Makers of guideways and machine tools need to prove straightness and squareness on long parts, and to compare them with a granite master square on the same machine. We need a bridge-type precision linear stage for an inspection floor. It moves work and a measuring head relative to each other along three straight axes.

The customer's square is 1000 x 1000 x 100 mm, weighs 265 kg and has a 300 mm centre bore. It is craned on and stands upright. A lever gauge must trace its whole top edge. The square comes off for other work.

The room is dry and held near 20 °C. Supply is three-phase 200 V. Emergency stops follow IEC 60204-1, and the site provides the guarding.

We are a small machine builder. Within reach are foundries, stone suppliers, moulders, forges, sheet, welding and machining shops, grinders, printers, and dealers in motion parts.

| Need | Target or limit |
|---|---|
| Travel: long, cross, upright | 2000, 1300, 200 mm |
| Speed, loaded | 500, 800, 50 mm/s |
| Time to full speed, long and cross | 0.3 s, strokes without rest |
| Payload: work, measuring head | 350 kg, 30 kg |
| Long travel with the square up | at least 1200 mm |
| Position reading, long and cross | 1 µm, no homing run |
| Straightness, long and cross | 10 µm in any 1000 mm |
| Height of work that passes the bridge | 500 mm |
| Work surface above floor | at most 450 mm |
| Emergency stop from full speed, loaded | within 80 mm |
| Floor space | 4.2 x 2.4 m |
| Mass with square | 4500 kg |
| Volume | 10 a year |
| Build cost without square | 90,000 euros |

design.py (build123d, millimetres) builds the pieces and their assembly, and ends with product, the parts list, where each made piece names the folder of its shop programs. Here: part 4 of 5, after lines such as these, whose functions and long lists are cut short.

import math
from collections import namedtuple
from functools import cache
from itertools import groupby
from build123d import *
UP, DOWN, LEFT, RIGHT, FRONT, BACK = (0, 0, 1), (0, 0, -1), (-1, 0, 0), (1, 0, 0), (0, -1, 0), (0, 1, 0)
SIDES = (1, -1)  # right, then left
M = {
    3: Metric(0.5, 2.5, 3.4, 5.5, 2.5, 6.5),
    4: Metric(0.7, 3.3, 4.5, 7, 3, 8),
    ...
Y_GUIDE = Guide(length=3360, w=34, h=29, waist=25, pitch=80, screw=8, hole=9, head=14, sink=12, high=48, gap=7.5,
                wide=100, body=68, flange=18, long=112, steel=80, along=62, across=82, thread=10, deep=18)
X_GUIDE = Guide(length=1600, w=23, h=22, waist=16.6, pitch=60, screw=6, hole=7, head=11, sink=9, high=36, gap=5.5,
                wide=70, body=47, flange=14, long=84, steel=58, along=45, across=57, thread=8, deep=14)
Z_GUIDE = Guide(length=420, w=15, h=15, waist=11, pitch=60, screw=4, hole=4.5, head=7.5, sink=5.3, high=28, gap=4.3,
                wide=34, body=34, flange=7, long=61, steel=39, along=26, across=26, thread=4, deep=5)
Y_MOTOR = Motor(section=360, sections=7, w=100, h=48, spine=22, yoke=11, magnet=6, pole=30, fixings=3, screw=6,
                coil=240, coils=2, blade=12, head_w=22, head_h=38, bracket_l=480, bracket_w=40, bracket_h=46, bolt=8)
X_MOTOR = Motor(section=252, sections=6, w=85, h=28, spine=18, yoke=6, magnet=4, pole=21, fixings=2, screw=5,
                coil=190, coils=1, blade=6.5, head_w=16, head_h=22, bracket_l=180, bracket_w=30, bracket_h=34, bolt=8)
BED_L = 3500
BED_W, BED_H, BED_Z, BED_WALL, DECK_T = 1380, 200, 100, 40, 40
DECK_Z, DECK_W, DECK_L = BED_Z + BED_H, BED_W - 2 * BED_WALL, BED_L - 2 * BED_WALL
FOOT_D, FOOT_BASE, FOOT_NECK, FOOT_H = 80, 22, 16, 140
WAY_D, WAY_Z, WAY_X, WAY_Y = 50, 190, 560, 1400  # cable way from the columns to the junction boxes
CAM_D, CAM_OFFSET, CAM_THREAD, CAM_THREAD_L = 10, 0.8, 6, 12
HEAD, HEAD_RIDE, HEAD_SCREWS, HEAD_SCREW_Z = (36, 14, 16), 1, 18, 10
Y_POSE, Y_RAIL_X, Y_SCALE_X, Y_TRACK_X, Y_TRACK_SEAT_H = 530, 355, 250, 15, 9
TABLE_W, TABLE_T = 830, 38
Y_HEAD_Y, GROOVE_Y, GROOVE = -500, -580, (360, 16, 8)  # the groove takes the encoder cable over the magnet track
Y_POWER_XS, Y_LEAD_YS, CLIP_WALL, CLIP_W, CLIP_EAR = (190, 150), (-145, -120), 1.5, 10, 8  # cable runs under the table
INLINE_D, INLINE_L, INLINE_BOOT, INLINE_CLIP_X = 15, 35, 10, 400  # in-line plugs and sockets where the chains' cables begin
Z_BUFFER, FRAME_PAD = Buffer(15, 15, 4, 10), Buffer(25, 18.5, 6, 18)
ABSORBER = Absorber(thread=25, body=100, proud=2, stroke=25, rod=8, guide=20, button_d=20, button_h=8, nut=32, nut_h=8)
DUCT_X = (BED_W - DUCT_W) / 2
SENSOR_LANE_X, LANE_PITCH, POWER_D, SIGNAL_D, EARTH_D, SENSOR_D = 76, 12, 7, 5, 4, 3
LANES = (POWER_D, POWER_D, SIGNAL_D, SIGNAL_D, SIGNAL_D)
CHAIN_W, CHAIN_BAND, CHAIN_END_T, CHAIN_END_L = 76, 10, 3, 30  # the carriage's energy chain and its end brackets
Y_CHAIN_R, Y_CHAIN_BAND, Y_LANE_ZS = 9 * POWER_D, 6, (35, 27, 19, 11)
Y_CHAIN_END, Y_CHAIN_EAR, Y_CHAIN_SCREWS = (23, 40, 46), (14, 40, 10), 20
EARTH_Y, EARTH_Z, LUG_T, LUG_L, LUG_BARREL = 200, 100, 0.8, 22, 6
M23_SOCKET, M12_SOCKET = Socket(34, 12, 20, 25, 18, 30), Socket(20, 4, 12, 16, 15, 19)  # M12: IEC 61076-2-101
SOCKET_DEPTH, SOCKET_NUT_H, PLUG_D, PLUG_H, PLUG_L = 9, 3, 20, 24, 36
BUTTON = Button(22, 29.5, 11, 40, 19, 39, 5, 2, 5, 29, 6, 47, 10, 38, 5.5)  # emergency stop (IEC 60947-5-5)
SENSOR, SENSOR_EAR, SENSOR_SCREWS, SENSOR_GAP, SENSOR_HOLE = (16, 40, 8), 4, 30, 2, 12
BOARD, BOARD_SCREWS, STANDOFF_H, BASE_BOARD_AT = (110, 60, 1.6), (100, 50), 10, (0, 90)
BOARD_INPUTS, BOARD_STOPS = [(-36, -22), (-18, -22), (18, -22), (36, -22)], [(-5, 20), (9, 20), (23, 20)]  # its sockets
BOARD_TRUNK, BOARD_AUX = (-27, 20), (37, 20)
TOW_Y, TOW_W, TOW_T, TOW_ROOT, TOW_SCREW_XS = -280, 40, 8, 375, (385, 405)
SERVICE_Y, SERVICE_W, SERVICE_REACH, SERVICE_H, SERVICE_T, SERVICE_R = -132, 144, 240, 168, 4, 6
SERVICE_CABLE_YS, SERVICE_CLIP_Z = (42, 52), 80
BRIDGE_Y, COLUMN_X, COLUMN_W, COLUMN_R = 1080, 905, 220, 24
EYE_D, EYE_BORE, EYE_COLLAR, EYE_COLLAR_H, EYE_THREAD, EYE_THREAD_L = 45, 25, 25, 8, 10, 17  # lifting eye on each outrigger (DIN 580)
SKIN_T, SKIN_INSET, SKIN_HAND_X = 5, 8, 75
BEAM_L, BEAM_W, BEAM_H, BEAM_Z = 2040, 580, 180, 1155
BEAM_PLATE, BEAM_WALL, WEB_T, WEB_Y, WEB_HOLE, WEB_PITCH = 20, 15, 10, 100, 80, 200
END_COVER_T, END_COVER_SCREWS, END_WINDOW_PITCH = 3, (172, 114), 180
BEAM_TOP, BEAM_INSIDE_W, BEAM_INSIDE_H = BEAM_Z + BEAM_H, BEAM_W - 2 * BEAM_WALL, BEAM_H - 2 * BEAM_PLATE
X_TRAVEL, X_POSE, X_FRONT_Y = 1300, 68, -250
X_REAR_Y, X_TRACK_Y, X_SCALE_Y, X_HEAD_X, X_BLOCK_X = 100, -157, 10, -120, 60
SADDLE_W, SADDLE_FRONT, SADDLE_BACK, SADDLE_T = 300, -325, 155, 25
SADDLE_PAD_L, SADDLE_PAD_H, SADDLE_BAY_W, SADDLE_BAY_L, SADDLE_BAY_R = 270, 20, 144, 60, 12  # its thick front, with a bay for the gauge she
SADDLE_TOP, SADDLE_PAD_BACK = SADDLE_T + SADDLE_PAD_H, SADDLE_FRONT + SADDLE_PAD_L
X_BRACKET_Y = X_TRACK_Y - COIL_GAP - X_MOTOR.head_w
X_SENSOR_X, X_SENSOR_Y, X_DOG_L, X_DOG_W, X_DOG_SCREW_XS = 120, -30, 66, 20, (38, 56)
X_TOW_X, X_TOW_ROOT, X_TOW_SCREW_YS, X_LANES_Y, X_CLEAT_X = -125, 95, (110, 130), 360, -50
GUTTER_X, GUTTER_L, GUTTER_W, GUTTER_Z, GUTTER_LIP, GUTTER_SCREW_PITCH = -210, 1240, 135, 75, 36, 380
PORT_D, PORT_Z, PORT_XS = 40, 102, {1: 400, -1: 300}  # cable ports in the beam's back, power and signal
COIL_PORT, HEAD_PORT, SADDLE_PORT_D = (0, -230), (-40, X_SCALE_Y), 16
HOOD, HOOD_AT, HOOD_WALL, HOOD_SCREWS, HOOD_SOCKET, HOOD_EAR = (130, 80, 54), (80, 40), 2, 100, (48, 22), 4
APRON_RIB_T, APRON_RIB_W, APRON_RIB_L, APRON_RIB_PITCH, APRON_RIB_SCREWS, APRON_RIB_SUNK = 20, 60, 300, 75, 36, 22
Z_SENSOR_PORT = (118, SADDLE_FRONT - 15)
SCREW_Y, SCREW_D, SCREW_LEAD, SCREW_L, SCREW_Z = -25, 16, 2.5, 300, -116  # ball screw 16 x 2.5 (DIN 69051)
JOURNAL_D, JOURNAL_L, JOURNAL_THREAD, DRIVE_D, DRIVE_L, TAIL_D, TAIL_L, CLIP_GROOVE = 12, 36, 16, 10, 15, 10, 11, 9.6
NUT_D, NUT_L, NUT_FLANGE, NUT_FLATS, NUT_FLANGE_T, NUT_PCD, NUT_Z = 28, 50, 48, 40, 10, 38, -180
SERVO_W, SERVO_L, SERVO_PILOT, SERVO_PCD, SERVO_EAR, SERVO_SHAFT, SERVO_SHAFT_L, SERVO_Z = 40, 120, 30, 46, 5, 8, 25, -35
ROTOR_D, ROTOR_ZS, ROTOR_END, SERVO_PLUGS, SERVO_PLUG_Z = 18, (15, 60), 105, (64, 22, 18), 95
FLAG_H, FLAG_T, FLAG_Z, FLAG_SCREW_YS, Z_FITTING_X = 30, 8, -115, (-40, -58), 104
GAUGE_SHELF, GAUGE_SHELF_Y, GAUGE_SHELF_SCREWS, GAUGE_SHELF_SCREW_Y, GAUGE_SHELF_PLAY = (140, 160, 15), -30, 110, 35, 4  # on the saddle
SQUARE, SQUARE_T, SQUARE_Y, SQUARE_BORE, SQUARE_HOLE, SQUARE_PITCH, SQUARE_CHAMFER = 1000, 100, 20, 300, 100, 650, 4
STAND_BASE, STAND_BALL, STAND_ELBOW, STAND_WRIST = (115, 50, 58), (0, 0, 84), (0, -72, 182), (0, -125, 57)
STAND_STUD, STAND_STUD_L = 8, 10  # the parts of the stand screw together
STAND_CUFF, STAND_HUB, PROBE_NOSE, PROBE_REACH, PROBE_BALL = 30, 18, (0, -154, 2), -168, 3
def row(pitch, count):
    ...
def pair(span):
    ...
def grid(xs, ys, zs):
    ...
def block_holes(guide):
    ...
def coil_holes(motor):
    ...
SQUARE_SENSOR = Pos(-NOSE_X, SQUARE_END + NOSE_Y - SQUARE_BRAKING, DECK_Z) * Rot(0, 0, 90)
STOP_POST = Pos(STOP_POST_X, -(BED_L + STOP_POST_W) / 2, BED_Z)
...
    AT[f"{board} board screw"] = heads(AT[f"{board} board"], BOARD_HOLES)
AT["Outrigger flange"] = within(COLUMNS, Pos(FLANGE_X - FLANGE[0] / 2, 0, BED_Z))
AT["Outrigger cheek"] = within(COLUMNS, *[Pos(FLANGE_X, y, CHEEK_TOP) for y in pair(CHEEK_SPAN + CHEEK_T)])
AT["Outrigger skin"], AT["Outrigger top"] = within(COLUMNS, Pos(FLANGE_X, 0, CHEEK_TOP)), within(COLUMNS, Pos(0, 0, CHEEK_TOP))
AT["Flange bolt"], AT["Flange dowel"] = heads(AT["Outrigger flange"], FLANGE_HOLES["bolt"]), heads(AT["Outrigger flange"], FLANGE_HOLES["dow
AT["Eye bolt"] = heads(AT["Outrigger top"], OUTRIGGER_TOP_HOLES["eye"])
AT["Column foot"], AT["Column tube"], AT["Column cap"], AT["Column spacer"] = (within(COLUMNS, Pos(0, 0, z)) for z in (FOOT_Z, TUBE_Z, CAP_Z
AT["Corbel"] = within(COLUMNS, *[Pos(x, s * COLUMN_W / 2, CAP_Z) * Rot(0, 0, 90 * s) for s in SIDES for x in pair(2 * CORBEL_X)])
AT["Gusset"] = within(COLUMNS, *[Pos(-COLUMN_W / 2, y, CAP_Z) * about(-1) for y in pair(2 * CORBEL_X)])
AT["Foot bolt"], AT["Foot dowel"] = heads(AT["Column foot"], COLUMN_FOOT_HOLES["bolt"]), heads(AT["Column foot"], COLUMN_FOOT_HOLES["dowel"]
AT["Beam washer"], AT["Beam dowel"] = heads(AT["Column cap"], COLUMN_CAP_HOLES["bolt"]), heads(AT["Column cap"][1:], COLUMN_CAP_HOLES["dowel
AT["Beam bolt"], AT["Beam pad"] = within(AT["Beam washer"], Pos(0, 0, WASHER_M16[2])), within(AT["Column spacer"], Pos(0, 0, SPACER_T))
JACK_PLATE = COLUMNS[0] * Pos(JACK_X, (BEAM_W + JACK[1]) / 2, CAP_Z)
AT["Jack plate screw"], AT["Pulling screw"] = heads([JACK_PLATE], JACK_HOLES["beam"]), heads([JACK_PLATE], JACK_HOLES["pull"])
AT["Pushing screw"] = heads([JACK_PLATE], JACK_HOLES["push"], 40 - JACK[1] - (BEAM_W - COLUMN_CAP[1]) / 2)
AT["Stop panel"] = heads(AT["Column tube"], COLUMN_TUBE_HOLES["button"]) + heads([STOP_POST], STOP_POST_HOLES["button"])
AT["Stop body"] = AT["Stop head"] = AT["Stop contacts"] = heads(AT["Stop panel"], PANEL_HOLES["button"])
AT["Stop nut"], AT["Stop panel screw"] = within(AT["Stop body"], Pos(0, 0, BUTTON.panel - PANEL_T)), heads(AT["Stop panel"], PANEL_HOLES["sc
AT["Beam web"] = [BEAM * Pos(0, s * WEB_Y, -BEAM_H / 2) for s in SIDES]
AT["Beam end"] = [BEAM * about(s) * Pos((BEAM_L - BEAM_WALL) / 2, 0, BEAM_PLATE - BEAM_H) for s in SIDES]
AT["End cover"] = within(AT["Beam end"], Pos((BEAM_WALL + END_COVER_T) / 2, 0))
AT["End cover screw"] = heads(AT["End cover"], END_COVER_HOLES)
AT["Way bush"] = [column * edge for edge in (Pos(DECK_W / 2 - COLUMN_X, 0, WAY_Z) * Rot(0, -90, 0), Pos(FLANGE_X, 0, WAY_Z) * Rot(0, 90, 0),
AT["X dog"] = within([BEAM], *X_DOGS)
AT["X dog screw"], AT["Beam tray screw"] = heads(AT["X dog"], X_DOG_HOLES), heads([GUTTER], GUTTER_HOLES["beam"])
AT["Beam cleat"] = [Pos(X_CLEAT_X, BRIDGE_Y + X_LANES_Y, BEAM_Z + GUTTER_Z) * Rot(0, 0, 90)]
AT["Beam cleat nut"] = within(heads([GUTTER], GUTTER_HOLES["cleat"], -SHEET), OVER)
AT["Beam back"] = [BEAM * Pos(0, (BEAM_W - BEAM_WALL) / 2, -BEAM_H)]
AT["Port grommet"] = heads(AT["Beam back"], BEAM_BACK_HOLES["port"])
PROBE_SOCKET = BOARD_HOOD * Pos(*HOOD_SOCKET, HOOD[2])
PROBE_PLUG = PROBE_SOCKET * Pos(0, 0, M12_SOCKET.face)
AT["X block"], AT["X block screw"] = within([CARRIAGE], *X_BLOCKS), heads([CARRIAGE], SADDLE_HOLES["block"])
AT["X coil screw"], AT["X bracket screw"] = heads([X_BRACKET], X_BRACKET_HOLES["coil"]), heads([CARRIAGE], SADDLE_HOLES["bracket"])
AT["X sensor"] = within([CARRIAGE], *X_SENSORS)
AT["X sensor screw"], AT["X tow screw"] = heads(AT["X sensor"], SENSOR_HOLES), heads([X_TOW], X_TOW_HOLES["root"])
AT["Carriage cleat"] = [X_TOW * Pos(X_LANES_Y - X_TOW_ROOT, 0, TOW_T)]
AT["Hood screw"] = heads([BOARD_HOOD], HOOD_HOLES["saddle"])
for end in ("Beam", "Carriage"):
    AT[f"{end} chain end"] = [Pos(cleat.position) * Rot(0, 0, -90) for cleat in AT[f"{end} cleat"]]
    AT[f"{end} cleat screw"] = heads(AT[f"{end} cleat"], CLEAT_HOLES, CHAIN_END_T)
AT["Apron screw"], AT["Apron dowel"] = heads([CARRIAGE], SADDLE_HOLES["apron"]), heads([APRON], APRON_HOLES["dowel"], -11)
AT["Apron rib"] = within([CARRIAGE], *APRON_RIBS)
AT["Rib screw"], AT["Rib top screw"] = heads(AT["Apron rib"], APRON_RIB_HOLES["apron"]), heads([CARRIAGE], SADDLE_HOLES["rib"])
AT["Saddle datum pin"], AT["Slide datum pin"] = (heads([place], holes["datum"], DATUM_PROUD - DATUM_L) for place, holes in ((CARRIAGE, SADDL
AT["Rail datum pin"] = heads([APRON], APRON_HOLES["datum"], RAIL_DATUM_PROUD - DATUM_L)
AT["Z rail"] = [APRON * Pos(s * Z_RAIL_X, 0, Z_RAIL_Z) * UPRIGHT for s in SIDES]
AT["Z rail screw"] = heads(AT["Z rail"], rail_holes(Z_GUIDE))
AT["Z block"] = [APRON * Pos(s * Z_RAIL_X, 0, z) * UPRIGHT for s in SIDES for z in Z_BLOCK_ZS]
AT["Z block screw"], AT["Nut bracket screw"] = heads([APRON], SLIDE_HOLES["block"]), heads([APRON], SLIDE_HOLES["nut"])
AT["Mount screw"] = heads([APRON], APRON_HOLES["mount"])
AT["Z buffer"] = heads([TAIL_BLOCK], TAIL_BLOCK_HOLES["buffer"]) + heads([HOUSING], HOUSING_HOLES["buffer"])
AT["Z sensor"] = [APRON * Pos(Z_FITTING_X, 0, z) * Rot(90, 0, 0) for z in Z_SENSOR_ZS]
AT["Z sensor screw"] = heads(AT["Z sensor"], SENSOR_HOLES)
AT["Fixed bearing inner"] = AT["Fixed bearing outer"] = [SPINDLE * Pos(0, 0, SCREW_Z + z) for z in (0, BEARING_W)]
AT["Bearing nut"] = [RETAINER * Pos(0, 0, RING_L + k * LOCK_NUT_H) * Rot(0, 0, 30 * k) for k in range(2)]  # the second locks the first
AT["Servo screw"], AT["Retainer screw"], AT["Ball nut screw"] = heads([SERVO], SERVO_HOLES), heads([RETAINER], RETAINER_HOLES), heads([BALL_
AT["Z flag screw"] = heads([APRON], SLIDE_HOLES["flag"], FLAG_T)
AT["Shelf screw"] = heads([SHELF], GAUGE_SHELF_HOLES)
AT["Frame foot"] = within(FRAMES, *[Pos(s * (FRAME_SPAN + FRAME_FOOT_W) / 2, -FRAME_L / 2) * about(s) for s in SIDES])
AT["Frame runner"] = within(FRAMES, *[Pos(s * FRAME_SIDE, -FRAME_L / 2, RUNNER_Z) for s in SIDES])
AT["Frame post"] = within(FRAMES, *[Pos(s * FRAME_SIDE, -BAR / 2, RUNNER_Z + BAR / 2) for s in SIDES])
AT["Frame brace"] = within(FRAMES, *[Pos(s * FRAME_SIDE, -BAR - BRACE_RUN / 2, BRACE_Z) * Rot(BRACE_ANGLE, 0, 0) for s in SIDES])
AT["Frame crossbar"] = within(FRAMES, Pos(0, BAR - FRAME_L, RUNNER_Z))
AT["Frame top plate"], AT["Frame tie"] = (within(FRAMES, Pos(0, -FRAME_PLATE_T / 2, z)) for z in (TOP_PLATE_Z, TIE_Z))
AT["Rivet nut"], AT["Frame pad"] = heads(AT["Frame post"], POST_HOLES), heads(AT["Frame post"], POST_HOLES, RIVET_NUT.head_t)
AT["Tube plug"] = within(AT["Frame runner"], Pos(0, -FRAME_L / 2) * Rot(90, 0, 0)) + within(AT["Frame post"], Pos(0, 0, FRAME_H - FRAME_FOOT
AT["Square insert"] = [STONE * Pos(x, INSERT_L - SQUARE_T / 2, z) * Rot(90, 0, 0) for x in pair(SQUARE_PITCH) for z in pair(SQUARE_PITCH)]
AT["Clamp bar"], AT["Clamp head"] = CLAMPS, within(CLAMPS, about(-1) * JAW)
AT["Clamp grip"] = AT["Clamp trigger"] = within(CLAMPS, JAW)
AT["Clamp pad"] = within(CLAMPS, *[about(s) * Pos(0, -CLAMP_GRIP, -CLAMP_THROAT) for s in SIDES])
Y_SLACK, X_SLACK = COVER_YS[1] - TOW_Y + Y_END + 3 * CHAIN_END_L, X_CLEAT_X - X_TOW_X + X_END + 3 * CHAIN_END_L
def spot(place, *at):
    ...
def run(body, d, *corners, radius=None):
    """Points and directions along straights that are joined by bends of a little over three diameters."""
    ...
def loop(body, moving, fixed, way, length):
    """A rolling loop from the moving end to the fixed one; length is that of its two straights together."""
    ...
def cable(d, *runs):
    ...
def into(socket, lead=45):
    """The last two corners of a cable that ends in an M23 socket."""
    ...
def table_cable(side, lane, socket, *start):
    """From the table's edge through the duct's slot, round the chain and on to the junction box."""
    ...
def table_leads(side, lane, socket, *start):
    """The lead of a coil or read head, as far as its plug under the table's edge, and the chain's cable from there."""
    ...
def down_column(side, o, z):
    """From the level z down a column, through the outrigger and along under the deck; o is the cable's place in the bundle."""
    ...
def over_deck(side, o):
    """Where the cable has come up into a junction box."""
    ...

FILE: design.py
def bridge_cables(side, lane, socket, *start):
    """From the carriage round the chain to a plug in the tray; from its socket through the beam and a column to a junction box."""
    d, y, inline = LANES[lane], X_LANES_Y + row(LANE_PITCH, len(LANES))[lane], X_INLINES[lane]
    o, level = (-4, 4, -5, 0, 5)[lane], SADDLE_T + TOW_T + d / 2
    carriage = [spot(CARRIAGE, *p) for p in (*start, (start[-1][0], y, level), (X_TOW_X, y, level))]
    fixed, plug, onward = Vector(X_CLEAT_X, BRIDGE_Y + y, BEAM_Z + GUTTER_Z + d / 2), spot(inline, 0, 0, -INLINE_L), spot(inline, 0, 0, INLINE_L)
    tray = [fixed, fixed + (20, 0, 0), plug - (10, 0, 0), plug]
    port, high, cell = PORT_XS[side] + o, BEAM_Z + PORT_Z + o, BRIDGE_Y + END_WINDOW_PITCH + o
    frame = [onward, (port - 100, onward.Y, onward.Z), (port, onward.Y, high), (port, cell, high), (side * COLUMN_X + o, cell, high),
             *down_column(side, o, high), over_deck(side, o), *into(socket)]
    rolling = cable(d, run("carriage", d, *carriage), loop("carriage", carriage[-1], fixed, LEFT, X_SLACK), run("frame", d, *tray))
    return [rolling, cable(d, run("frame", d, *frame))]


def chain(body, band, moving, fixed, places, way, slack):
    """An energy chain; its links are drawn as two side bands that begin at these places on its ends"""
    ends = [[end.position + place for end in (moving, fixed)] for place in places]
    straights = slack - 2 * Vector(places[0]).dot(Vector(way))
    return [cable(band, [[body, list(a), list(way)]], loop(body, a, b, way, straights), [["frame", list(b), list(-Vector(way))]]) for a, b in ends]

def cables():
    found = []
    for k, hole in enumerate(reversed(Y_BRACKET_HOLES["cable"])):
        x, y, z = spot(Y_BRACKET, hole.at[0], 0, hole.at[2])
        turn, across, level = Y_POWER_XS[k], Y_LEAD_YS[k], -POWER_D / 2 - CLIP_WALL
        found += table_leads(1, k, AT["Power socket"][k], (x, y, z), (turn, y, z), (turn, y + 60, level), (turn, across, level), (300, across, level))
    low, level, groove, sunk = HEAD_RIDE + HEAD[2] / 2 - Y_GUIDE.high, -SIGNAL_D / 2 - CLIP_WALL, GROOVE[0] / 2 - 10, GROOVE[2] / 2
    across = [(x, GROOVE_Y, z) for x, z in ((Y_SCALE_X, level), (groove, level), (groove - 40, sunk), (40 - groove, sunk), (-groove, level), (-Y_SCALE_X, level))]
    found += table_leads(-1, 2, AT["Signal socket"][0], (Y_SCALE_X, Y_HEAD_Y - HEAD[0] / 2, low), (Y_SCALE_X, GROOVE_Y + 35, low), *across,
                         (-Y_SCALE_X, Y_LEAD_YS[1], level), (-300, Y_LEAD_YS[1], level))
    for k, hole in enumerate(SERVICE_HOLES["socket"]):
        x, y, z = TABLE_W / 2 + hole.at[0], SERVICE_Y + SERVICE_FRONT + M12_SOCKET.tail, hole.at[2]
        leg, down = TABLE_W / 2 + SERVICE_T + CLIP_WALL + SIGNAL_D / 2, SERVICE_Y + SERVICE_CABLE_YS[k]
        way = (x, y, z), (x, down, z), (leg, down, z), (leg, down, -TOW_T)
        found.append(table_cable(1, 2 + k, AT["Cover socket"][0], *[spot(TABLE, *p) for p in way]))

    servo_y, servo_z, top = SADDLE_FRONT + SCREW_Y + 6, SERVO_Z + SERVO_PLUG_Z, SADDLE_T + 10

    def off_pad(x):
        return (x, SADDLE_PAD_BACK, top + SADDLE_PAD_H), (x, 0, top)

    found += bridge_cables(1, 0, AT["Power socket"][2], (-SERVO_PLUGS[0] / 2, servo_y, servo_z), (-60, servo_y, servo_z), (-60, X_FRONT_Y, servo_z), *off_pad(-88))
    coil_z = X_BRACKET_HOLES["cable"][0].at[2]
    found += bridge_cables(1, 1, AT["Power socket"][3], (0, X_BRACKET_Y, coil_z), (*COIL_PORT, coil_z), (*COIL_PORT, servo_z), *off_pad(-72))
    found += bridge_cables(-1, 2, AT["Signal socket"][1], (SERVO_PLUGS[0] / 2, servo_y, servo_z), (52, servo_y, servo_z), (52, X_FRONT_Y, servo_z), *off_pad(-56))
    low = HEAD_RIDE + HEAD[2] / 2 - X_GUIDE.high
    found += bridge_cables(-1, 3, AT["Signal socket"][2], (X_HEAD_X + HEAD[0] / 2, X_SCALE_Y, low), (*HEAD_PORT, low), (*HEAD_PORT, top + 5))
    plug_z = SADDLE_T + STANDOFF_H + BOARD[2] + 8
    x, y = HOOD_AT[0] + BOARD_TRUNK[0], HOOD_AT[1] + BOARD_TRUNK[1]
    found += bridge_cables(-1, 4, AT["Signal socket"][3], (x, y, plug_z - 8), (x, y, plug_z + 12), (-22, y, plug_z + 12))

    def to_board(k, *start):
        x, y = HOOD_AT[0] + BOARD_INPUTS[k][0], HOOD_AT[1] + BOARD_INPUTS[k][1]
        way = (*start, (x, y - 35, plug_z + 8), (x, y, plug_z + 8), (x, y, plug_z - 8))
        return cable(SENSOR_D, run("carriage", SENSOR_D, *[spot(CARRIAGE, *p) for p in way]))

    found.append(to_board(0, (-X_SENSOR_X, X_SENSOR_Y, 0), (-X_SENSOR_X, X_SENSOR_Y, plug_z + 8)))
    found.append(to_board(3, (X_SENSOR_X, X_SENSOR_Y, 0), (X_SENSOR_X, X_SENSOR_Y, plug_z + 8)))
    for k, z in enumerate(reversed(Z_SENSOR_ZS)):
        x, y = SADDLE_W / 2 - APRON_RIB_T - SENSOR_D, SADDLE_FRONT - SENSOR[2] / 2
        port = Z_SENSOR_PORT[0] + pair(2 * SENSOR_D)[k], Z_SENSOR_PORT[1]
        found.append(to_board(1 + k, (Z_FITTING_X + SENSOR[0] / 2, y, z), (x, y, z), (*port, 0), (*port, plug_z + 8), (port[0], X_TRACK_Y - 60, plug_z + 8)))

    board = AT["Base board"][0]
    for k, sensor in enumerate(AT["Y sensor"]):
        start, plug = sensor.position, spot(board, *BOARD_INPUTS[k], BOARD[2])
        lane, under_cover, high = 5 * k - DUCT_X - SENSOR_LANE_X, start.Z - 4.5, plug.Z + 25
        found.append(cable(SENSOR_D, run("frame", SENSOR_D, start, (start.X - 4.5, start.Y, under_cover), (lane, start.Y, under_cover), (lane, start.Y, high),
                                         (lane, WAY_Y + 60, high), (plug.X, plug.Y, high), plug)))

    def to_base_board(d, o, socket, *start):
        plug, above = spot(board, *socket, BOARD[2]), over_deck(-1, o) + (0, 0, 15)
        return cable(d, run("frame", d, *start, above, (plug.X, plug.Y, above.Z), plug))

    def across_bed(o, *xs):
        return grid([*xs, o - WAY_X], [WAY_Y + o], [WAY_Z + o])

    right, left, post = (spot(button, 0, 0, -BUTTON.deep) for button in AT["Stop contacts"])
    found.append(to_base_board(SIGNAL_D, -10, BOARD_STOPS[0], right, *down_column(1, -10, right.Z), *across_bed(-10)))
    found.append(to_base_board(SIGNAL_D, 10, BOARD_STOPS[1], left, *down_column(-1, 10, left.Z)))
    found.append(to_base_board(SIGNAL_D, 15, BOARD_STOPS[2], post, post + (0, 20, 0), (post.X, post.Y + 20, WAY_Z), *across_bed(15, post.X)))
    start = SQUARE_SENSOR.position
    found.append(to_base_board(SENSOR_D, -15, BOARD_INPUTS[3], start, (start.X, start.Y, WAY_Z), *across_bed(-15, start.X)))
    trunk = spot(board, *BOARD_TRUNK, BOARD[2])
    found.append(cable(SIGNAL_D, run("frame", SIGNAL_D, trunk, trunk + (0, 0, 42), *into(AT["Signal socket"][3], 25))))
    probe, plug = spot(STAND, *toward(PROBE_NOSE, STAND_WRIST, 30) + (9, 0, 0)), spot(PROBE_PLUG, 0, -PLUG_L, PLUG_H)
    beside = [spot(SHELF, x, y, z + SENSOR_D) for x, y, z in ((20, -170, 0), (90, -120, 0), (100, -APRON_RIB_W, 0), (100, -10, SADDLE_PAD_H), (100, SADDLE_PAD_L, SADDLE_PAD_H))]
    found.append(cable(SENSOR_D, run("carriage", SENSOR_D, probe, probe + (15, 0, 0), *beside, plug - (0, 60, 45), plug - (0, 25, 0), plug)))
    board, level = AT["Carriage board"][0], BOARD[2] + 16  # the probe's lead has a loop, so that the hood lifts clear of its plug
    corners = (*HOOD_SOCKET, level), (HOOD_SOCKET[0], -4, level), (-10, -4, level), (-10, BOARD_AUX[1], level), (*BOARD_AUX, level), (*BOARD_AUX, BOARD[2])
    found.append(cable(SENSOR_D, run("carriage", SENSOR_D, spot(PROBE_SOCKET, 0, 0, -M12_SOCKET.tail), *[spot(board, *p) for p in corners])))
    bed, *lugs, cover = (spot(lug, 0, -LUG_L, (LUG_BARREL + LUG_T) / 2) for lug in AT["Earth lug"] + AT["Cover earth lug"])
    for lug, socket in zip(lugs, (AT["Power socket"][2], AT["Signal socket"][2])):  # earth cores and screens, bonded to the bed
        end = into(socket)[1]
        found.append(cable(EARTH_D, run("frame", EARTH_D, lug, lug - (0, LUG_L, 0), (lug.X, lug.Y - LUG_L, end.Z), end)))
    found.append(cable(EARTH_D, run("frame", EARTH_D, cover, cover - (0, EARTH_Y, 0), bed - (0, EARTH_Y, 0), bed)))
    for moving, fixed in zip(AT["Table chain end"], AT["Duct chain end"]):
        bands = grid([0], [-Y_CHAIN_END[1] / 2], [Y_CHAIN_BAND / 2, Y_CHAIN_END[2] - Y_CHAIN_BAND / 2])
        found += chain("table", Y_CHAIN_BAND, moving, fixed, bands, FRONT, Y_SLACK)
    bands = grid([-CHAIN_END_L], pair(CHAIN_W - CHAIN_BAND), [CHAIN_BAND / 2])
    found += chain("carriage", CHAIN_BAND, AT["Carriage chain end"][0], AT["Beam chain end"][0], bands, LEFT, X_SLACK)
    return found


# ---------------------------------------------------------------- lists for the product

FRAME_SCREWS, UNDONE = ("left frame screw", "right frame screw"), 21 * 360


def every(*pieces):
    return [f"{piece}-{k + 1}" for piece in pieces for k in range(len(AT.get(piece, [None])))]


def share(k, parts, *pieces):
    """The copies that belong to the k-th of so many like units."""
    return [copy for piece in pieces for copies in [every(piece)] for copy in copies[k * len(copies) // parts:(k + 1) * len(copies) // parts]]


def joined(how, piece, host):
    """Each copy of the piece is joined to the copy of the host that it belongs to."""
    hosts = every(host)
    return [[copy, on, how] for k, on in enumerate(hosts) for copy in share(k, len(hosts), piece)]


def put(copies, way=UP, travel=80):
    return {"put": every(copies) if isinstance(copies, str) else copies, "from": list(way), "travel": travel}


def each(way, travel, *pieces):
    return [put(piece, way, travel) for piece in pieces]


def unit(name, first, *steps, **way):
    """Built aside, then put in."""
    return [{"group": name, "steps": [{"put": first}, *steps]}, {"put": [f"@{name}"], **({"from": list(UP), "travel": 300} if "path" not in way else {}), **way}]


def made(material, finish, *pieces, folder=None):
    return {piece: {"folder": folder or piece.lower().replace(" ", "_"), "material": material, "finish": finish} for piece in pieces}


def standard(name, *pieces, finish="stainless steel"):
    return {piece: {"bought": name, "finish": finish} for piece in pieces}


def bought(name, material, finish, grams, *pieces, threads=()):
    return {piece: {"bought": name, "material": material, "finish": finish, "grams": grams, "threads": list(threads)} for piece in pieces}


def thread(male, d, start, end, pitch=None):
    return {"male": male, "d": d, "pitch": pitch or M[d].pitch, "from": [0, 0, start], "to": [0, 0, end]}


def threads_of(holes):
    return [{"male": False, "d": h.d, "pitch": M[h.d].pitch, "from": list(h.at), "to": list(Vector(h.at) + Vector(h.way) * h.depth)} for h in holes]

def pieces():
    steel, sheet, alloy = "mild steel S235", "steel DC01", "aluminium 6061-T6"
    black, anodised, bright = "black paint", "#17171a anodised", "#e6e7ee paint"
    found = (
        made(steel, black, "Bed deck", "Bed side", "Bed pad", "Bed front", "Bed back", "Long rib", "Cross rib", "Side rib", "Foot pad", "Floor plate", "Cover bracket",
             "Outrigger flange", "Outrigger cheek", "Outrigger skin", "Outrigger top", "Column foot", "Column tube", "Column cap", "Corbel", "Gusset",
             "Beam top", "Beam bottom", "Beam front", "Beam back", "Beam end", "Beam web", "Beam pad", "End cover", "Jack plate", "Duct cap", "Stop post", "Y tow arm", "X tow arm",
             *[f"{axis} {bar}" for axis in "YX" for bar in ("rail seat", "master seat", "shoulder", "track seat", "scale seat")])
        | made(steel, "blackened steel", "Column spacer", "Gauge shelf", "Bearing retainer", "Z flag", "X dog", "Y dog")
        | made(steel, "yellow paint", "Stop panel")
        | made(sheet, black, "Duct cover", *SENSOR_COVERS, "Duct tray", "Power box", "Signal box", "Power box cover", "Signal box cover", "Beam tray")
        | made("stainless steel 304", "stainless steel", "Right service bracket", "Left service bracket", "Groove cover")
        | made("stainless steel 303", "stainless steel", "Striker", "Spacer ring")
        | made(alloy, anodised, "Table", "Y end stop", "X end stop", "Saddle", "Apron", "Apron rib", "Z slide", "Motor mount", "Bearing housing", "Tail block", "Nut bracket")
        | made(alloy, anodised, "Square end stop", folder="x_end_stop")
        | made(alloy, "anodised aluminium", "Y coil bracket", "X coil bracket", "Y head bracket", "X head bracket")
        | made(alloy, bright, "Frame foot", "Frame top plate", "Frame tie", "Frame nose")
        | made("aluminium 6063-T6", bright, "Frame runner", "Frame post", "Frame brace", "Frame crossbar")
        | made("acetal (POM)", "black plastic", "Beam cleat", "Carriage cleat", folder="cable_cleat") | made("acetal (POM)", "black plastic", "Glide plate")
        | made("FR4", "green", "Base board", "Carriage board", folder="sensor_board")
        | made("PA12", "black plastic", "Board hood")
        | standard("ISO4762 M16x65", "Beam bolt") | standard("ISO7089 M16", "Beam washer") | standard("ISO4762 M16x50", "Foot bolt") | standard("ISO4762 M16x45", "Flange bolt")
        | standard("ISO4762 M10x50", "Pulling screw") | standard("ISO4762 M10x40", "Pushing screw")
        | standard("ISO4762 M10x30", "Jack plate screw", "Frame screw") | standard("ISO4762 M10x20", "Stop post screw")
        | standard("ISO4762 M10x40", "Y block screw", finish="blackened steel") | standard("ISO4762 M10x35", "Y stop screw")
        | standard("ISO4762 M8x45", "Y bracket screw", finish="blackened steel") | standard("ISO4762 M8x50", "X stop screw", "Square stop screw", finish="blackened steel")
        | standard("ISO4762 M8x30", "Y rail screw", "Apron screw", "Rib top screw", "X bracket screw") | standard("ISO4762 M8x25", "X block screw")
        | standard("ISO4762 M6x50", "Y track screw", "Y coil screw", "Rib screw")
        | standard("ISO4762 M6x25", "X rail screw") | standard("ISO4762 M6x20", "Y tow screw", "X tow screw")
        | standard("ISO4762 M6x30 12.9", "Mount screw", finish="blackened steel") | standard("ISO4762 M6x20 12.9", "Nut bracket screw", finish="blackened steel")
        | standard("ISO4762 M6x30", "Shelf screw") | standard("ISO10642 M5x16", "Striker screw", "Tray screw")
        | standard("ISO4762 M5x40", "X coil screw", "X dog screw") | standard("ISO4762 M5x35", "X track screw")
        | standard("ISO4762 M5x25", "Duct chain screw") | standard("ISO4762 M5x20", "Ball nut screw")
        | standard("ISO4762 M4x45", "Y head bracket screw", finish="blackened steel")
        | standard("ISO4762 M4x40", "Z block screw") | standard("ISO4762 M4x30", "X head bracket screw")
        | standard("ISO4762 M4x20", "Z rail screw") | standard("ISO4762 M4x16", "Retainer screw", "Z flag screw") | standard("ISO4762 M4x12", "Servo screw", "Hood screw")
        | standard("ISO4762 M3x20", "Y head screw", "X head screw") | standard("ISO4762 M3x10", "X sensor screw", "Z sensor screw", "Square sensor screw")
        | standard("ISO4762 M3x8", "Y sensor screw") | standard("ISO4762 M3x6", "Base board screw", "Carriage board screw")
        | standard("ISO7380 M6x16", "Service screw", "Y dog screw", "Cover earth screw")
        | standard("ISO7380 M6x12", "Cover bracket screw", "Panel screw", "Beam tray screw", "Earth screw")
        | standard("ISO7380 M5x20", "Beam cleat screw", "Carriage cleat screw") | standard("ISO7380 M5x16", "Table chain screw")
        | standard("ISO7380 M5x10", "Box screw", "End cover screw", "Stop panel screw") | standard("ISO7380 M5x8", "Cover screw")
        | standard("ISO7380 M4x8", "Box cover screw", "Service clip screw", "Groove cover screw") | standard("ISO7380 M4x12", "Clip screw")
        | standard("CLINCH M4", "Box cover nut") | standard("CLINCH M3", "Y sensor nut") | standard("ISO4032 M6", "Cover earth nut")
        | standard("ISO2338 12x60", "Beam dowel") | standard("ISO2338 12x45", "Flange dowel", "Foot dowel")
        | standard("ISO2338 6x16", "Table datum pin", "Saddle datum pin", "Slide datum pin", "Rail datum pin")
        | standard("ISO2338 8x30", "Frame pin") | standard("ISO2338 6x24", "Apron dowel")
        | standard("ISO4032 M20", "Foot nut") | standard("ISO4035 M12x1", "Bearing nut") | standard("ISO4032 M5", "Beam cleat nut")
        | bought("serrated lock washer DIN 6798 A 6.4", "spring steel", "zinc steel", 0.3, "Earth washer", "Cover earth washer")
        | bought("serrated lock washer DIN 6798 A 4.3", "spring steel", "zinc steel", 0.13, "Box cover washer")
        | bought("crimp ring lug M6 for 2.5 mm2", "copper", "tin", 1.6, "Earth lug", "Cover earth lug")
        | bought("P-clip for a 7 cable, screw M4", "PA6", "black plastic", 1, "Power clip")
        | bought("P-clip for a 5 cable, screw M4", "PA6", "black plastic", 0.8, "Signal clip", "Service clip")
        | bought("P-clip 15, screw M4", "PA6", "black plastic", 1.5, "Plug clip")
        | bought("end bracket of an energy chain, 76 wide", "PA6-GF30", "black plastic", 16, "Beam chain end", "Carriage chain end")
        | bought("fixed end of a side-mounted energy chain, 46 x 23, radius 63", "PA6-GF30", "black plastic", 35, "Duct chain end")
        | bought("moving end of a side-mounted energy chain, 46 x 23, radius 63, brass inserts", "PA6-GF30", "black plastic", 38, "Table chain end", threads=threads_of(TABLE_END_HOLES))
        | bought("push-in cable bush for a 50 hole, bore 44", "PA6", "black plastic", 8, "Way bush")
        | bought("ribbed plug for square tube 80 x 4", "LDPE", "black plastic", 35, "Stop post plug")
        | bought("edge grommet strip for 2 sheet, cut to length", "rubber", "black rubber", 11, "Window edging")
        | bought("ribbed plug for square tube 30 x 3", "LDPE", "white plastic", 5, "Tube plug")
        | bought("blind rivet nut M6, flat head, sheet 0.5-3, steel", "zinc steel", "zinc steel", 4.28, "Rivet nut", threads=[thread(False, 6, -7.5, -14)])
        | bought("thrust pad 25, stud M6, steel with a thin polyurethane face", "steel", "blackened steel", 68, "Frame pad", threads=[thread(True, 6, 0, -FRAME_PAD.stud)])
        | bought("push-in cable grommet for a 40 hole in plate, bore 30", "rubber", "black rubber", 13, "Port grommet")
        | bought("machine levelling foot M20 x 100, steel base 80, 25 kN", "steel", "zinc steel", 1050, "Levelling foot", threads=[thread(True, 20, FOOT_BASE + FOOT_NECK, FOOT_H)])
        | bought("lifting eye bolt DIN 580 M10, 230 kg", "steel", "zinc steel", 110, "Eye bolt", threads=[thread(True, EYE_THREAD, 0, -EYE_THREAD_L)])
        | bought("inductive proximity sensor, flat, 24 V, PNP NC, 4 mm", "PBT", "dark red plastic", 15, "Y sensor", "X sensor", "Z sensor")
        | bought("inductive proximity sensor, flat, 24 V, PNP NC, 4 mm on all metals", "PBT", "dark red plastic", 15, "Square sensor")
        | bought("hex lock nut M25x1.5, 32 across flats", "steel", "blackened steel", 25, "Y buffer nut", "X buffer nut", "Square buffer nut", threads=[thread(False, ABSORBER.thread, 0, ABSORBER.nut_h)])
        | bought("rubber buffer 15 x 15, stud M4", "rubber", "black rubber", 6, "Z buffer", threads=[thread(True, 4, 0, -Z_BUFFER.stud)])
        | bought("hex lock nut M25x1.5, 30 across flats", "brass", "nickel", 8, "Power socket nut", "Signal socket nut", "Cover socket nut", threads=[thread(False, 25, 0, SOCKET_NUT_H, 1.5)])
        | bought("hex lock nut M16x1.5, 19 across flats", "brass", "nickel", 3, "Service socket nut", "Probe socket nut", threads=[thread(False, 16, 0, SOCKET_NUT_H, 1.5)])
        | bought("circular connector M12 A, 4 pins, panel, front mount, 60 V, 4 A", "brass", "nickel", 21, "Service socket", "Probe socket",
                 threads=[thread(True, 16, 0, -M12_SOCKET.tail, 1.5), thread(False, 12, M12_SOCKET.face, M12_SOCKET.face - SOCKET_DEPTH, 1)])
        | bought("circular cable plug M12 A, 4 pins, angled", "PA6", "black plastic", 25, "Probe plug", threads=[thread(True, 12, 0, 1 - SOCKET_DEPTH, 1)])
        | bought("board pillar M3, stud and tapped hole, 10 high", "brass", "brass", 2.2, "Base standoff", "Carriage standoff",
                 threads=[thread(True, 3, 0, -6), thread(False, 3, STANDOFF_H, STANDOFF_H - 6)])
        | bought("shaft circlip DIN 471 10 x 1, groove 9.6 x 1.1", "spring steel", "blackened steel", 0.4, "Circlip")
        | bought("disc coupling 25 x 30 with clamp hubs, bores 8 and 10, 2 N m", "aluminium", "aluminium", 32, "Coupling")
    )
    found["Circlip"]["flexible"] = True
    for piece, kind in (("Power socket", "8 pins, 630 V, 28 A"), ("Signal socket", "19 pins, 63 V, 8 A"), ("Cover socket", "12 pins, 63 V, 8 A")):
        found |= bought(f"circular connector M23, panel, keyed, {kind}", "brass", "nickel", 60, piece, threads=[thread(True, 25, 0, -M23_SOCKET.tail, 1.5)])
    for use, kind in (("power", "M12 M, 6 pins, 630 V, 10 A"), ("signal", "M12 A, 12 pins, 30 V, 1.5 A")):
        halves = [f"{place} {use} {half}" for place in ("Table", "Beam") for half in ("plug", "socket")]
        found |= bought(f"in-line circular connector, plug and socket, keyed, {kind}", "PA6", "black plastic", 15, *halves)
    for axis, guide, size, rail, block in (("Y", Y_GUIDE, "35, flanged", 21200, 1560), ("X", X_GUIDE, "25, flanged", 5070, 590), ("Z", Z_GUIDE, "15, standard", 610, 180)):
        name = f"profile rail and carriage {size}, {guide.length} long"
        found |= bought(name, "bearing steel", "ground steel", rail, f"{axis} rail")
        found |= bought(name, "bearing steel", "ground steel", block, f"{axis} block", threads=threads_of(block_holes(guide)))
    for axis, motor, rating, track, coil in (("Y", Y_MOTOR, "250 N at 3.5 A, 750 N peak", 9800, 1400), ("X", X_MOTOR, "150 N at 2.4 A, 450 N peak", 3300, 520)):
        name = f"ironless linear motor, three-phase 200 V, {rating}, with thermistor"
        found |= bought(name, "steel", "nickel", track, f"{axis} magnet track")
        found |= bought(name, "copper and epoxy", "aluminium", coil, f"{axis} coil", threads=threads_of(coil_holes(motor)))
        found |= bought("absolute steel tape scale, self-adhesive", "stainless steel", "stainless steel", 40, f"{axis} scale")
        found |= bought("absolute optical linear encoder read head, plug-in lead, 5 V, 0.1 micron", "zinc", "dark grey paint", 25, f"{axis} read head")
        name = "hexagon cam clamp M6, 16 across flats, 3.5 kN"
        found |= bought(name, "brass", "brass", 6, f"{axis} push plate")
        found |= bought(name, "steel", "blackened steel", 4, f"{axis} push screw", threads=[thread(True, CAM_THREAD, 0, -CAM_THREAD_L)])
    for stop, masses in (("Y", "110 to 1100"), ("Square", "110 to 1100"), ("X", "10 to 130")):
        name = f"hydraulic shock absorber M25x1.5, stroke 25, 130 J, for {masses} kg"
        found |= bought(name, "steel", "blackened steel", 250, f"{stop} buffer", threads=[thread(True, ABSORBER.thread, ABSORBER.proud, ABSORBER.proud - ABSORBER.body)])
        found |= bought(name, "steel", "blackened steel", 35, f"{stop} buffer rod")
    units = {
        "emergency stop button 22 mm, 40 mm head, twist release, 2 NC": [
            ("Stop body", "PA6", "black plastic", 14), ("Stop head", "PA6", "red plastic", 14),
            ("Stop nut", "PA6", "grey plastic", 4), ("Stop contacts", "PA6", "grey plastic", 28)],
        "ball screw and nut 16 x 2.5, thread 300 long, 5 kN": [("Ball screw", "bearing steel", "bright steel", 480), ("Ball nut", "bearing steel", "grey steel", 220)],
        "angular contact ball bearing 7001, 12 x 28 x 8, sealed": [("Fixed bearing inner", "bearing steel", "bright steel", 10), ("Fixed bearing outer", "bearing steel", "bright steel", 12)],
        "deep groove ball bearing 10 x 26 x 8, sealed": [("Tail bearing inner", "bearing steel", "bright steel", 8), ("Tail bearing outer", "bearing steel", "bright steel", 11)],
        "AC servo motor 150 W, 200 V, 0.48 N m, 40 flange, with absolute encoder and 24 V spring brake": [("Servo motor", "aluminium", "black paint", 620), ("Servo rotor", "steel", "bright steel", 120)],
        "granite master square 1000 x 1000 x 100, grade 0": [("Master square", "granite", "#484d6e paint", 262000), ("Square insert", "stainless steel", "stainless steel", 550)],
        "one-hand clamp with sliding jaw, opens 300, 1.3 kN": [
            ("Clamp bar", "steel", "blackened steel", 410), ("Clamp head", "PA6-GF30", "#2a44c0 plastic", 90), ("Clamp grip", "PA6-GF30", "#2a44c0 plastic", 280),
            ("Clamp trigger", "PA6-GF30", "black plastic", 35), ("Clamp pad", "TPE", "#f2dc8c plastic", 25)],
        "magnet stand, 1300 N, with jointed arm and electronic lever probe": [
            ("Stand base", "steel and ferrite magnet", "#c5cdf0 paint", 2300), ("Stand switch", "ABS", "black plastic", 10), ("Stand swivel", "steel", "blackened steel", 150),
            ("Stand arm", "aluminium", "brass", 260), ("Stand knob", "PA6", "black plastic", 35), ("Probe", "steel", "black plastic", 110)],
    }
    for name, parts in units.items():
        for piece, material, finish, grams in parts:
            found |= bought(name, material, finish, grams, piece)
    found["Foot pad"]["threads"] = threads_of(FOOT_PAD_HOLES)
    found["Ball screw"]["threads"] = [thread(True, SCREW_D, 0, -SCREW_L, SCREW_LEAD), thread(True, JOURNAL_D, JOURNAL_L - JOURNAL_THREAD, JOURNAL_L, 1)]
    found["Ball nut"]["threads"] = [thread(False, SCREW_D, -NUT_FLANGE_T, NUT_L - NUT_FLANGE_T, SCREW_LEAD)]
    found["Stand knob"]["threads"] = [thread(True, STAND_STUD, 0, -STAND_STUD_L)]
    for piece, name, male in (("Stand base", "base", False), ("Stand swivel", "base", True), ("Stand swivel", "cuff", False), ("Stand arm", "cuff", True),
                              ("Stand arm", "elbow", False), ("Stand arm", "wrist", False), ("Probe", "wrist", True)):
        ends = {"from": list(STAND_STUDS[name][0]), "to": list(toward(*STAND_STUDS[name], STAND_STUD_L + (0 if male else 3)))}
        found[piece]["threads"].append(thread(male, STAND_STUD, 0, 0) | ends)
    found["Stop body"]["threads"], found["Stop nut"]["threads"] = [thread(True, BUTTON.d, -13, -0.5, 1.5)], [thread(False, BUTTON.d, -8, -2, 1.5)]
    return found


def joins():
    """MAG fillets on steel, stitched along the seats; TIG on the frames. Screws on what moves get thread locker."""
    welds = [(piece, "Bed deck") for piece in ("Bed side", "Bed front", "Bed back", "Long rib", "Cross rib", "Side rib")]
    welds += [(f"{axis} {bar}", host) for axis, host in (("Y", "Bed deck"), ("X", "Beam top")) for bar in ("rail seat", "master seat", "shoulder", "track seat", "scale seat")]
    welds += [("Side rib", "Bed side"), ("Side rib", "Long rib"), ("Foot pad", "Bed side"), ("Bed pad", "Bed side"), ("Beam pad", "Beam bottom")]
    welds += [("Outrigger cheek", "Outrigger flange"), ("Outrigger top", "Outrigger flange"), ("Outrigger cheek", "Outrigger top"), ("Outrigger cheek", "Outrigger skin")]
    welds += [("Column foot", "Column tube"), ("Column cap", "Column tube")] + [(piece, host) for piece in ("Corbel", "Gusset") for host in ("Column tube", "Column cap")]
    welds += [("Beam web", "Beam top")] + [(piece, host) for piece in ("Beam front", "Beam back", "Beam end") for host in ("Beam top", "Beam bottom")]
    welds += [("Frame runner", host) for host in ("Frame foot", "Frame post", "Frame brace", "Frame crossbar")] + [("Frame post", host) for host in ("Frame brace", "Frame top plate", "Frame tie")]
    found = [join for piece, host in welds for join in joined("weld", piece, host)]
    found += [[rib, long_rib, "weld"] for rib in every("Cross rib") for long_rib in every("Long rib")]
    found += [["Frame nose-1", "Frame runner-3", "weld"], ["Frame nose-1", "Frame foot-3", "weld"], ["Beam dowel-1", "Column cap-2", "press"]]
    presses = [("Frame pin", "Table"), ("Apron dowel", "Apron"), ("Flange dowel", "Outrigger flange"), ("Foot dowel", "Column foot"), ("Stop post plug", "Stop post")]
    presses += [("Table datum pin", "Table"), ("Saddle datum pin", "Saddle"), ("Slide datum pin", "Z slide"), ("Rail datum pin", "Apron")]
    presses += [("Stand switch", "Stand base")]
    found += [join for piece, host in presses for join in joined("press", piece, host)]
    hosts = {"Y sensor nut": every(*SENSOR_COVERS), "Box cover nut": every("Power box", "Signal box"), "Tube plug": every("Frame runner", "Frame post"),
             "Way bush": every("Bed side", "Outrigger flange", "Beam bottom", "Beam bottom")}
    found += [[copy, on, "press"] for piece, ons in hosts.items() for k, on in enumerate(ons) for copy in share(k, len(ons), piece)]
    found += joined("crimp", "Rivet nut", "Frame post")  # its neck is upset behind the wall, and is drawn straight
    found += joined("glue", "Y scale", "Y scale seat") + joined("glue", "X scale", "X scale seat")
    found += joined("clamp", "Coupling", "Ball screw") + joined("clamp", "Coupling", "Servo rotor")
    found += joined("magnet", "Stand base", "Gauge shelf") + joined("rests", "Levelling foot", "Floor plate")
    found += [[plug, clip, "clamp"] for plug, clip in zip(every("Table power plug", "Table signal plug"), every("Plug clip"))]
    found += joined("rests", "Beam power plug", "Beam tray") + joined("rests", "Beam signal plug", "Beam tray")
    found += [[pad, f"Frame top plate-{k % 2 + 1}", "clamp"] for k, pad in enumerate(every("Clamp pad"))]
    return found


def axis_steps(axis, way, length):
    """Rails, scale, magnet track and blocks; the blocks run on from the end that way points to."""
    blocks = sorted(every(f"{axis} block"), key=lambda copy: AT[f"{axis} block"][int(copy[-1]) - 1].position.dot(Vector(way)))
    return [
        *each(UP, 80, f"{axis} rail", f"{axis} rail screw", f"{axis} push plate", f"{axis} push screw"),
        *each(UP, 80, f"{axis} scale", f"{axis} magnet track", f"{axis} track screw"),
        *[put(blocks[k:k + 2], way, length) for k in range(0, len(blocks), 2)],
    ]


def reader_steps(axis, sideways, out):
    """The head is set on its bracket and slid in from the end; its screws go in from above."""
    slid = [list(Vector(out) * 200), [0, 0, 150]]
    return [*unit(f"{axis} reader", [f"{axis} head bracket-1"], *each(sideways, 30, f"{axis} read head", f"{axis} head screw"), path=slid), put(f"{axis} head bracket screw")]


def cleat_steps(end):
    return each(UP, 60, f"{end} cleat", f"{end} chain end", f"{end} cleat screw")


def both_sides(travel, *pieces):
    return [put(share(k, 2, piece), (s, 0, 0), travel) for piece in pieces for k, s in enumerate(SIDES)]


def facing(piece, k):
    """The way that the k-th copy's own z points."""
    return Vector([round(value) for value in AT[piece][k].z_axis.direction])


def stop_steps(name):
    """Each absorber is screwed into its stop from behind, set and locked."""
    count, steps = len(AT[f"{name} end stop"]), []
    for k in range(count):
        behind = -facing(f"{name} buffer", k)
        steps += unit(f"{name} stop {k + 1}", share(k, count, f"{name} end stop"), put(share(k, count, f"{name} buffer", f"{name} buffer rod"), behind, ABSORBER.body),
                      put(share(k, count, f"{name} buffer nut"), behind, ABSORBER.body))
    return steps + [put(f"{name} stop screw", UP, 120)]


def button_steps():
    steps = []
    for k, panel in enumerate(every("Stop panel")):
        out = facing("Stop panel", k)
        steps += unit(f"stop button {k + 1}", [panel], put(share(k, 3, "Stop body", "Stop head"), out),
                      *[put(share(k, 3, piece), -out, 60) for piece in ("Stop nut", "Stop contacts")], path=[list(out * 100)])
        steps += [put(share(k, 3, "Stop panel screw"), out, 60)]
    return steps

def order():
    seats = ("rail seat", "master seat", "shoulder", "track seat", "scale seat")
    steps = [{"put": every("Floor plate")}]
    steps += unit("bed", ["Bed deck-1"], *each(DOWN, 200, "Long rib", "Cross rib", "Side rib"), *both_sides(60, "Bed side", "Bed pad"),
                  put("Bed front", FRONT), put("Bed back", BACK), *each(UP, 40, *[f"Y {bar}" for bar in seats]), *each(DOWN, 100, "Foot pad", "Foot nut", "Levelling foot"),
                  *[{"put": share(k, 6, "Way bush"), "path": [[-30 * s, 0, 0], [0, 0, -BED_H]]} for k, s in enumerate(SIDES)])
    steps += axis_steps("Y", FRONT, Y_GUIDE.length) + stop_steps("Square")
    steps += each(UP, 80, "Square sensor", "Square sensor screw", "Duct tray", "Glide plate", "Tray screw", "Duct chain end", "Duct chain screw")

    # The table is wired on the bench, set down to the right of its place, and slid left until its pins meet the master blocks
    strikers = [put(share(k, 2, piece), way) for k, way in enumerate((BACK, FRONT)) for piece in ("Striker", "Striker screw")]
    steps += unit("table", ["Table-1"], *strikers, put("Frame pin"),
                  *each(DOWN, 30, "Table datum pin", "Groove cover", "Groove cover screw", "Y coil bracket"), put("Y bracket screw"), put("Y coil", LEFT), put("Y coil screw", RIGHT),
                  *each(DOWN, 30, "Power clip", "Signal clip", "Plug clip"), put("Table power plug", RIGHT), put("Table signal plug", LEFT),
                  *each(DOWN, 30, "Clip screw", "Y tow arm", "Y tow screw"), path=[[Y_MOTOR.w - Y_MOTOR.spine, 0, 0], [0, 0, 300]])
    steps += [put("Y block screw"), *reader_steps("Y", LEFT, FRONT), *stop_steps("Y")]
    steps += [{"put": every("Table chain end"), "path": [[0, -60, 0], [0, 0, 100]]}, put("Table chain screw"), put("Table power socket", RIGHT, 30), put("Table signal socket", LEFT, 30)]
    steps += each(UP, 100, "Cover bracket", "Cover bracket screw")
    steps += [*each(FRONT, 100, "Duct cap", "Panel screw", "Stop post", "Stop post screw"), put("Stop post plug")]
    for k, box in enumerate(("Power", "Signal")):
        steps += unit(f"{box} box", [f"{box} box-1"], put(share(k, 2, "Box cover nut"), DOWN, 20), put(share(k, 2, "Window edging"), FRONT, 20),
                      put(f"{box} socket", BACK), put(f"{box} socket nut", FRONT, 30))
    steps += each(UP, 150, "Box screw", "Earth washer", "Earth lug", "Earth screw", "Base standoff", "Base board", "Base board screw")
    steps += unit("box cover", ["Power box cover-1"], put("Cover socket"), put("Cover socket nut", DOWN),
                  put("Cover earth screw", LEFT), *each(RIGHT, 30, "Cover earth washer", "Cover earth lug", "Cover earth nut"))
    for k, cover in enumerate(SENSOR_COVERS):
        steps += unit(cover.lower(), every(cover), put(share(k, 3, "Y sensor nut"), DOWN, 20), put(share(k, 3, "Y sensor")), put(share(k, 3, "Y sensor screw")))
    steps += each(UP, 150, "Signal box cover", "Box cover washer", "Box cover screw", "Duct cover", "Cover screw")
    steps += each(LEFT, 30, "Y dog", "Y dog screw") + each(UP, 80, "Right service bracket", "Left service bracket", "Service screw")
    steps += [put("Service socket", FRONT), put("Service socket nut", BACK, 30), *each(RIGHT, 30, "Service clip", "Service clip screw")]

    for k, s in enumerate(SIDES):
        out = (s, 0, 0)
        steps += unit(f"outrigger {k + 1}", share(k, 2, "Outrigger flange"), *[put(share(k, 2, f"Outrigger {part}"), out, 320) for part in ("cheek", "top", "skin")],
                      put(share(k, 2, "Flange dowel"), (-s, 0, 0)), put(share(k, 2, "Eye bolt")),
                      {"put": share(2 + k, 6, "Way bush"), "path": [[s * SKIN_HAND_X, 0, 0], [0, 0, -100]]}, path=[[400 * s, 0, 0]])
        steps += [put(share(k, 2, "Flange bolt"), out)]
        steps += unit(f"column {k + 1}", share(k, 2, "Column foot"), put(share(k, 2, "Column tube")), put(share(k, 2, "Column cap")), put(share(k, 2, "Corbel", "Gusset", "Foot dowel"), DOWN))
        steps += [{"put": share(k, 2, "Foot bolt")[n::2], "path": [[0, 0, 120], [0, s * y, 0]]} for n, y in enumerate(pair(BEAM_W))]
    steps += each(UP, 80, "Beam dowel", "Column spacer")
    steps += unit("beam", ["Beam top-1"], *each(DOWN, 200, "Beam web", "Beam end"), put("Beam front", FRONT), put("Beam back", BACK),
                  *each(DOWN, 80, "Beam bottom", "Beam pad"), *each(UP, 40, *[f"X {bar}" for bar in seats]))
    # The beam's bolts are drawn tight once X has been set square to Y with the pushing and the pulling screw
    steps += each(DOWN, 70, "Beam washer", "Beam bolt") + each(BACK, 60, "Jack plate", "Jack plate screw", "Pushing screw", "Pulling screw", "Beam tray", "Beam tray screw")
    steps += [*cleat_steps("Beam"), put("Beam cleat nut", DOWN, 30), put("Port grommet", BACK, 40)]
    steps += [{"put": share(4 + k, 6, "Way bush"), "path": [[0, 0, BEAM_INSIDE_H / 2], [s * COLUMN_W, 0, 0]]} for k, s in enumerate(SIDES)]
    steps += [put([plug, plug.replace("plug", "socket")]) for plug in every("Beam power plug", "Beam signal plug")]
    steps += both_sides(40, "End cover", "End cover screw") + button_steps()
    steps += axis_steps("X", RIGHT, X_GUIDE.length)
    steps += unit("saddle", ["Saddle-1"], *each(DOWN, 30, "Saddle datum pin", "X sensor", "X sensor screw"))
    steps += [put("X block screw"), *reader_steps("X", FRONT, LEFT)]
    steps += unit("X coil", ["X coil bracket-1"], put("X coil", BACK), put("X coil screw", FRONT), path=[[X_TRAVEL, 0, 0], [0, 0, 100]])
    steps += each(UP, 80, "X bracket screw", "X dog", "X dog screw") + stop_steps("X")
    steps += each(UP, 60, "X tow arm", "X tow screw", "Carriage standoff", "Carriage board", "Carriage board screw") + cleat_steps("Carriage")
    steps += unit("hood", ["Board hood-1"], put("Probe socket"), put("Probe socket nut", DOWN)) + each(UP, 60, "Hood screw", "Probe plug")

    spindle = unit("spindle", ["Ball screw-1", "Ball nut-1"], put("Nut bracket", UP, 300), put("Ball nut screw", DOWN),
                   *unit("housing", ["Bearing housing-1"], put(share(1, 2, "Z buffer"), DOWN, 30)),
                   *[put(share(k, 2, "Fixed bearing inner", "Fixed bearing outer")) for k in range(2)],
                   put("Spacer ring"), *[put([nut]) for nut in every("Bearing nut")], *each(UP, 80, "Bearing retainer", "Retainer screw", "Coupling"),
                   put(every("Tail bearing inner", "Tail bearing outer"), DOWN), put("Circlip", DOWN, 40),
                   *unit("tail block", ["Tail block-1"], put(share(0, 2, "Z buffer")), path=[[0, 0, -60]]), path=[[0, -100, 0]])
    steps += unit("Z axis", ["Apron-1"], put("Apron dowel"), *each(FRONT, 40, "Rail datum pin", "Z rail", "Z rail screw"), *[put(every("Z block")[k::2], UP, Z_GUIDE.length) for k in range(2)],
                  *each(FRONT, 40, "Z sensor", "Z sensor screw"), *spindle, put("Motor mount"), put("Mount screw", BACK),
                  put(every("Servo motor", "Servo rotor")), put("Servo screw", UP, SERVO_L + 20),
                  *unit("Z slide", ["Z slide-1"], put("Slide datum pin", BACK, 30), path=[[0, -80, 0]]),
                  *each(FRONT, 80, "Z block screw", "Nut bracket screw"), *each(RIGHT, 30, "Z flag", "Z flag screw"), path=[[0, 0, -20], [0, -200, 0]])
    # The ribs are drawn up under the saddle's ears before their screws in the apron are tightened
    steps += [put("Apron screw"), *each(FRONT, 80, "Apron rib", "Rib screw"), put("Rib top screw"), put("Gauge shelf", FRONT, GAUGE_SHELF[1]), put("Shelf screw")]

    for k, s in reversed(list(enumerate(SIDES))):
        parts = [put(share(k, 2, f"Frame {part}"), way) for part, way in (("runner", UP), ("foot", DOWN), ("post", UP), ("tie", (0, s, 0)), ("top plate", UP), ("brace", (0, -s, 0)))]
        parts += [put("Frame nose", LEFT)] * k
        parts += [put(share(k, 2, piece), (0, s, 0)) for piece in ("Rivet nut", "Frame pad")]
        parts += [put(share(k, 4, "Tube plug"), (0, -s, 0)), put(share(k + 2, 4, "Tube plug"))]
        steps += unit(f"frame {k + 1}", share(k, 2, "Frame crossbar"), *parts, path=[[0, 0, 110], [0, -1200, 0]])
        if k:
            steps += [put("Frame screw"), put(every("Master square", "Square insert"), UP, SQUARE + 100)]
    for k, s in enumerate(SIDES):
        steps += [{"put": share(k, 2, "Clamp bar", "Clamp head", "Clamp grip", "Clamp trigger", "Clamp pad"), "path": [[-25 * s, 0, 0], [0, 0, 94], [0, -400, 0]]}]
    return steps + [put(every("Stand base", "Stand switch", "Stand swivel", "Stand arm", "Stand knob", "Probe"))]


if __name__ == "__main__":
    assembly = Compound(children=[
        Pos(0, 0, DECK_Z) * make_bed_deck(),  # Bed deck-1
        *copies(make_bed_side(), AT["Bed side"]),  # Bed side
        *copies(make_bed_pad(), AT["Bed pad"]),  # Bed pad
        Pos(0, (BED_WALL - BED_L) / 2, BED_Z) * make_bed_front(),  # Bed front-1
        Pos(0, (BED_L - BED_WALL) / 2, BED_Z) * make_bed_back(),  # Bed back-1
        *copies(make_long_rib(), AT["Long rib"]),  # Long rib
        *copies(make_cross_rib(), AT["Cross rib"]),  # Cross rib
        *copies(make_side_rib(), AT["Side rib"]),  # Side rib
        *copies(make_foot_pad(), AT["Foot pad"]),  # Foot pad
        *copies(make_floor_plate(), AT["Floor plate"]),  # Floor plate
        *copies(make_cover_bracket(), AT["Cover bracket"]),  # Cover bracket
        *copies(make_outrigger_flange(), AT["Outrigger flange"]),  # Outrigger flange
        *copies(make_outrigger_cheek(), AT["Outrigger cheek"]),  # Outrigger cheek
        *copies(make_outrigger_skin(), AT["Outrigger skin"]),  # Outrigger skin
        *copies(make_outrigger_top(), AT["Outrigger top"]),  # Outrigger top
        *copies(make_column_foot(), AT["Column foot"]),  # Column foot
        *copies(make_column_tube(), AT["Column tube"]),  # Column tube
        *copies(make_column_cap(), AT["Column cap"]),  # Column cap
        *copies(make_corbel(), AT["Corbel"]),  # Corbel
        *copies(make_gusset(), AT["Gusset"]),  # Gusset
        BEAM * make_beam_top(),  # Beam top-1
        BEAM * Pos(0, 0, -BEAM_H) * make_beam_bottom(),  # Beam bottom-1
        BEAM * Pos(0, (BEAM_WALL - BEAM_W) / 2, -BEAM_H) * make_beam_front(),  # Beam front-1
        *copies(make_beam_back(), AT["Beam back"]),  # Beam back
        *copies(make_beam_end(), AT["Beam end"]),  # Beam end
        *copies(make_beam_web(), AT["Beam web"]),  # Beam web
        *copies(make_beam_pad(), AT["Beam pad"]),  # Beam pad
        *copies(make_end_cover(), AT["End cover"]),  # End cover
        JACK_PLATE * make_jack_plate(),  # Jack plate-1
        *copies(make_duct_cap(), AT["Duct cap"]),  # Duct cap
        STOP_POST * make_stop_post(),  # Stop post-1
        *copies(make_stop_panel(), AT["Stop panel"]),  # Stop panel
        *copies(make_y_tow_arm(), AT["Y tow arm"]),  # Y tow arm
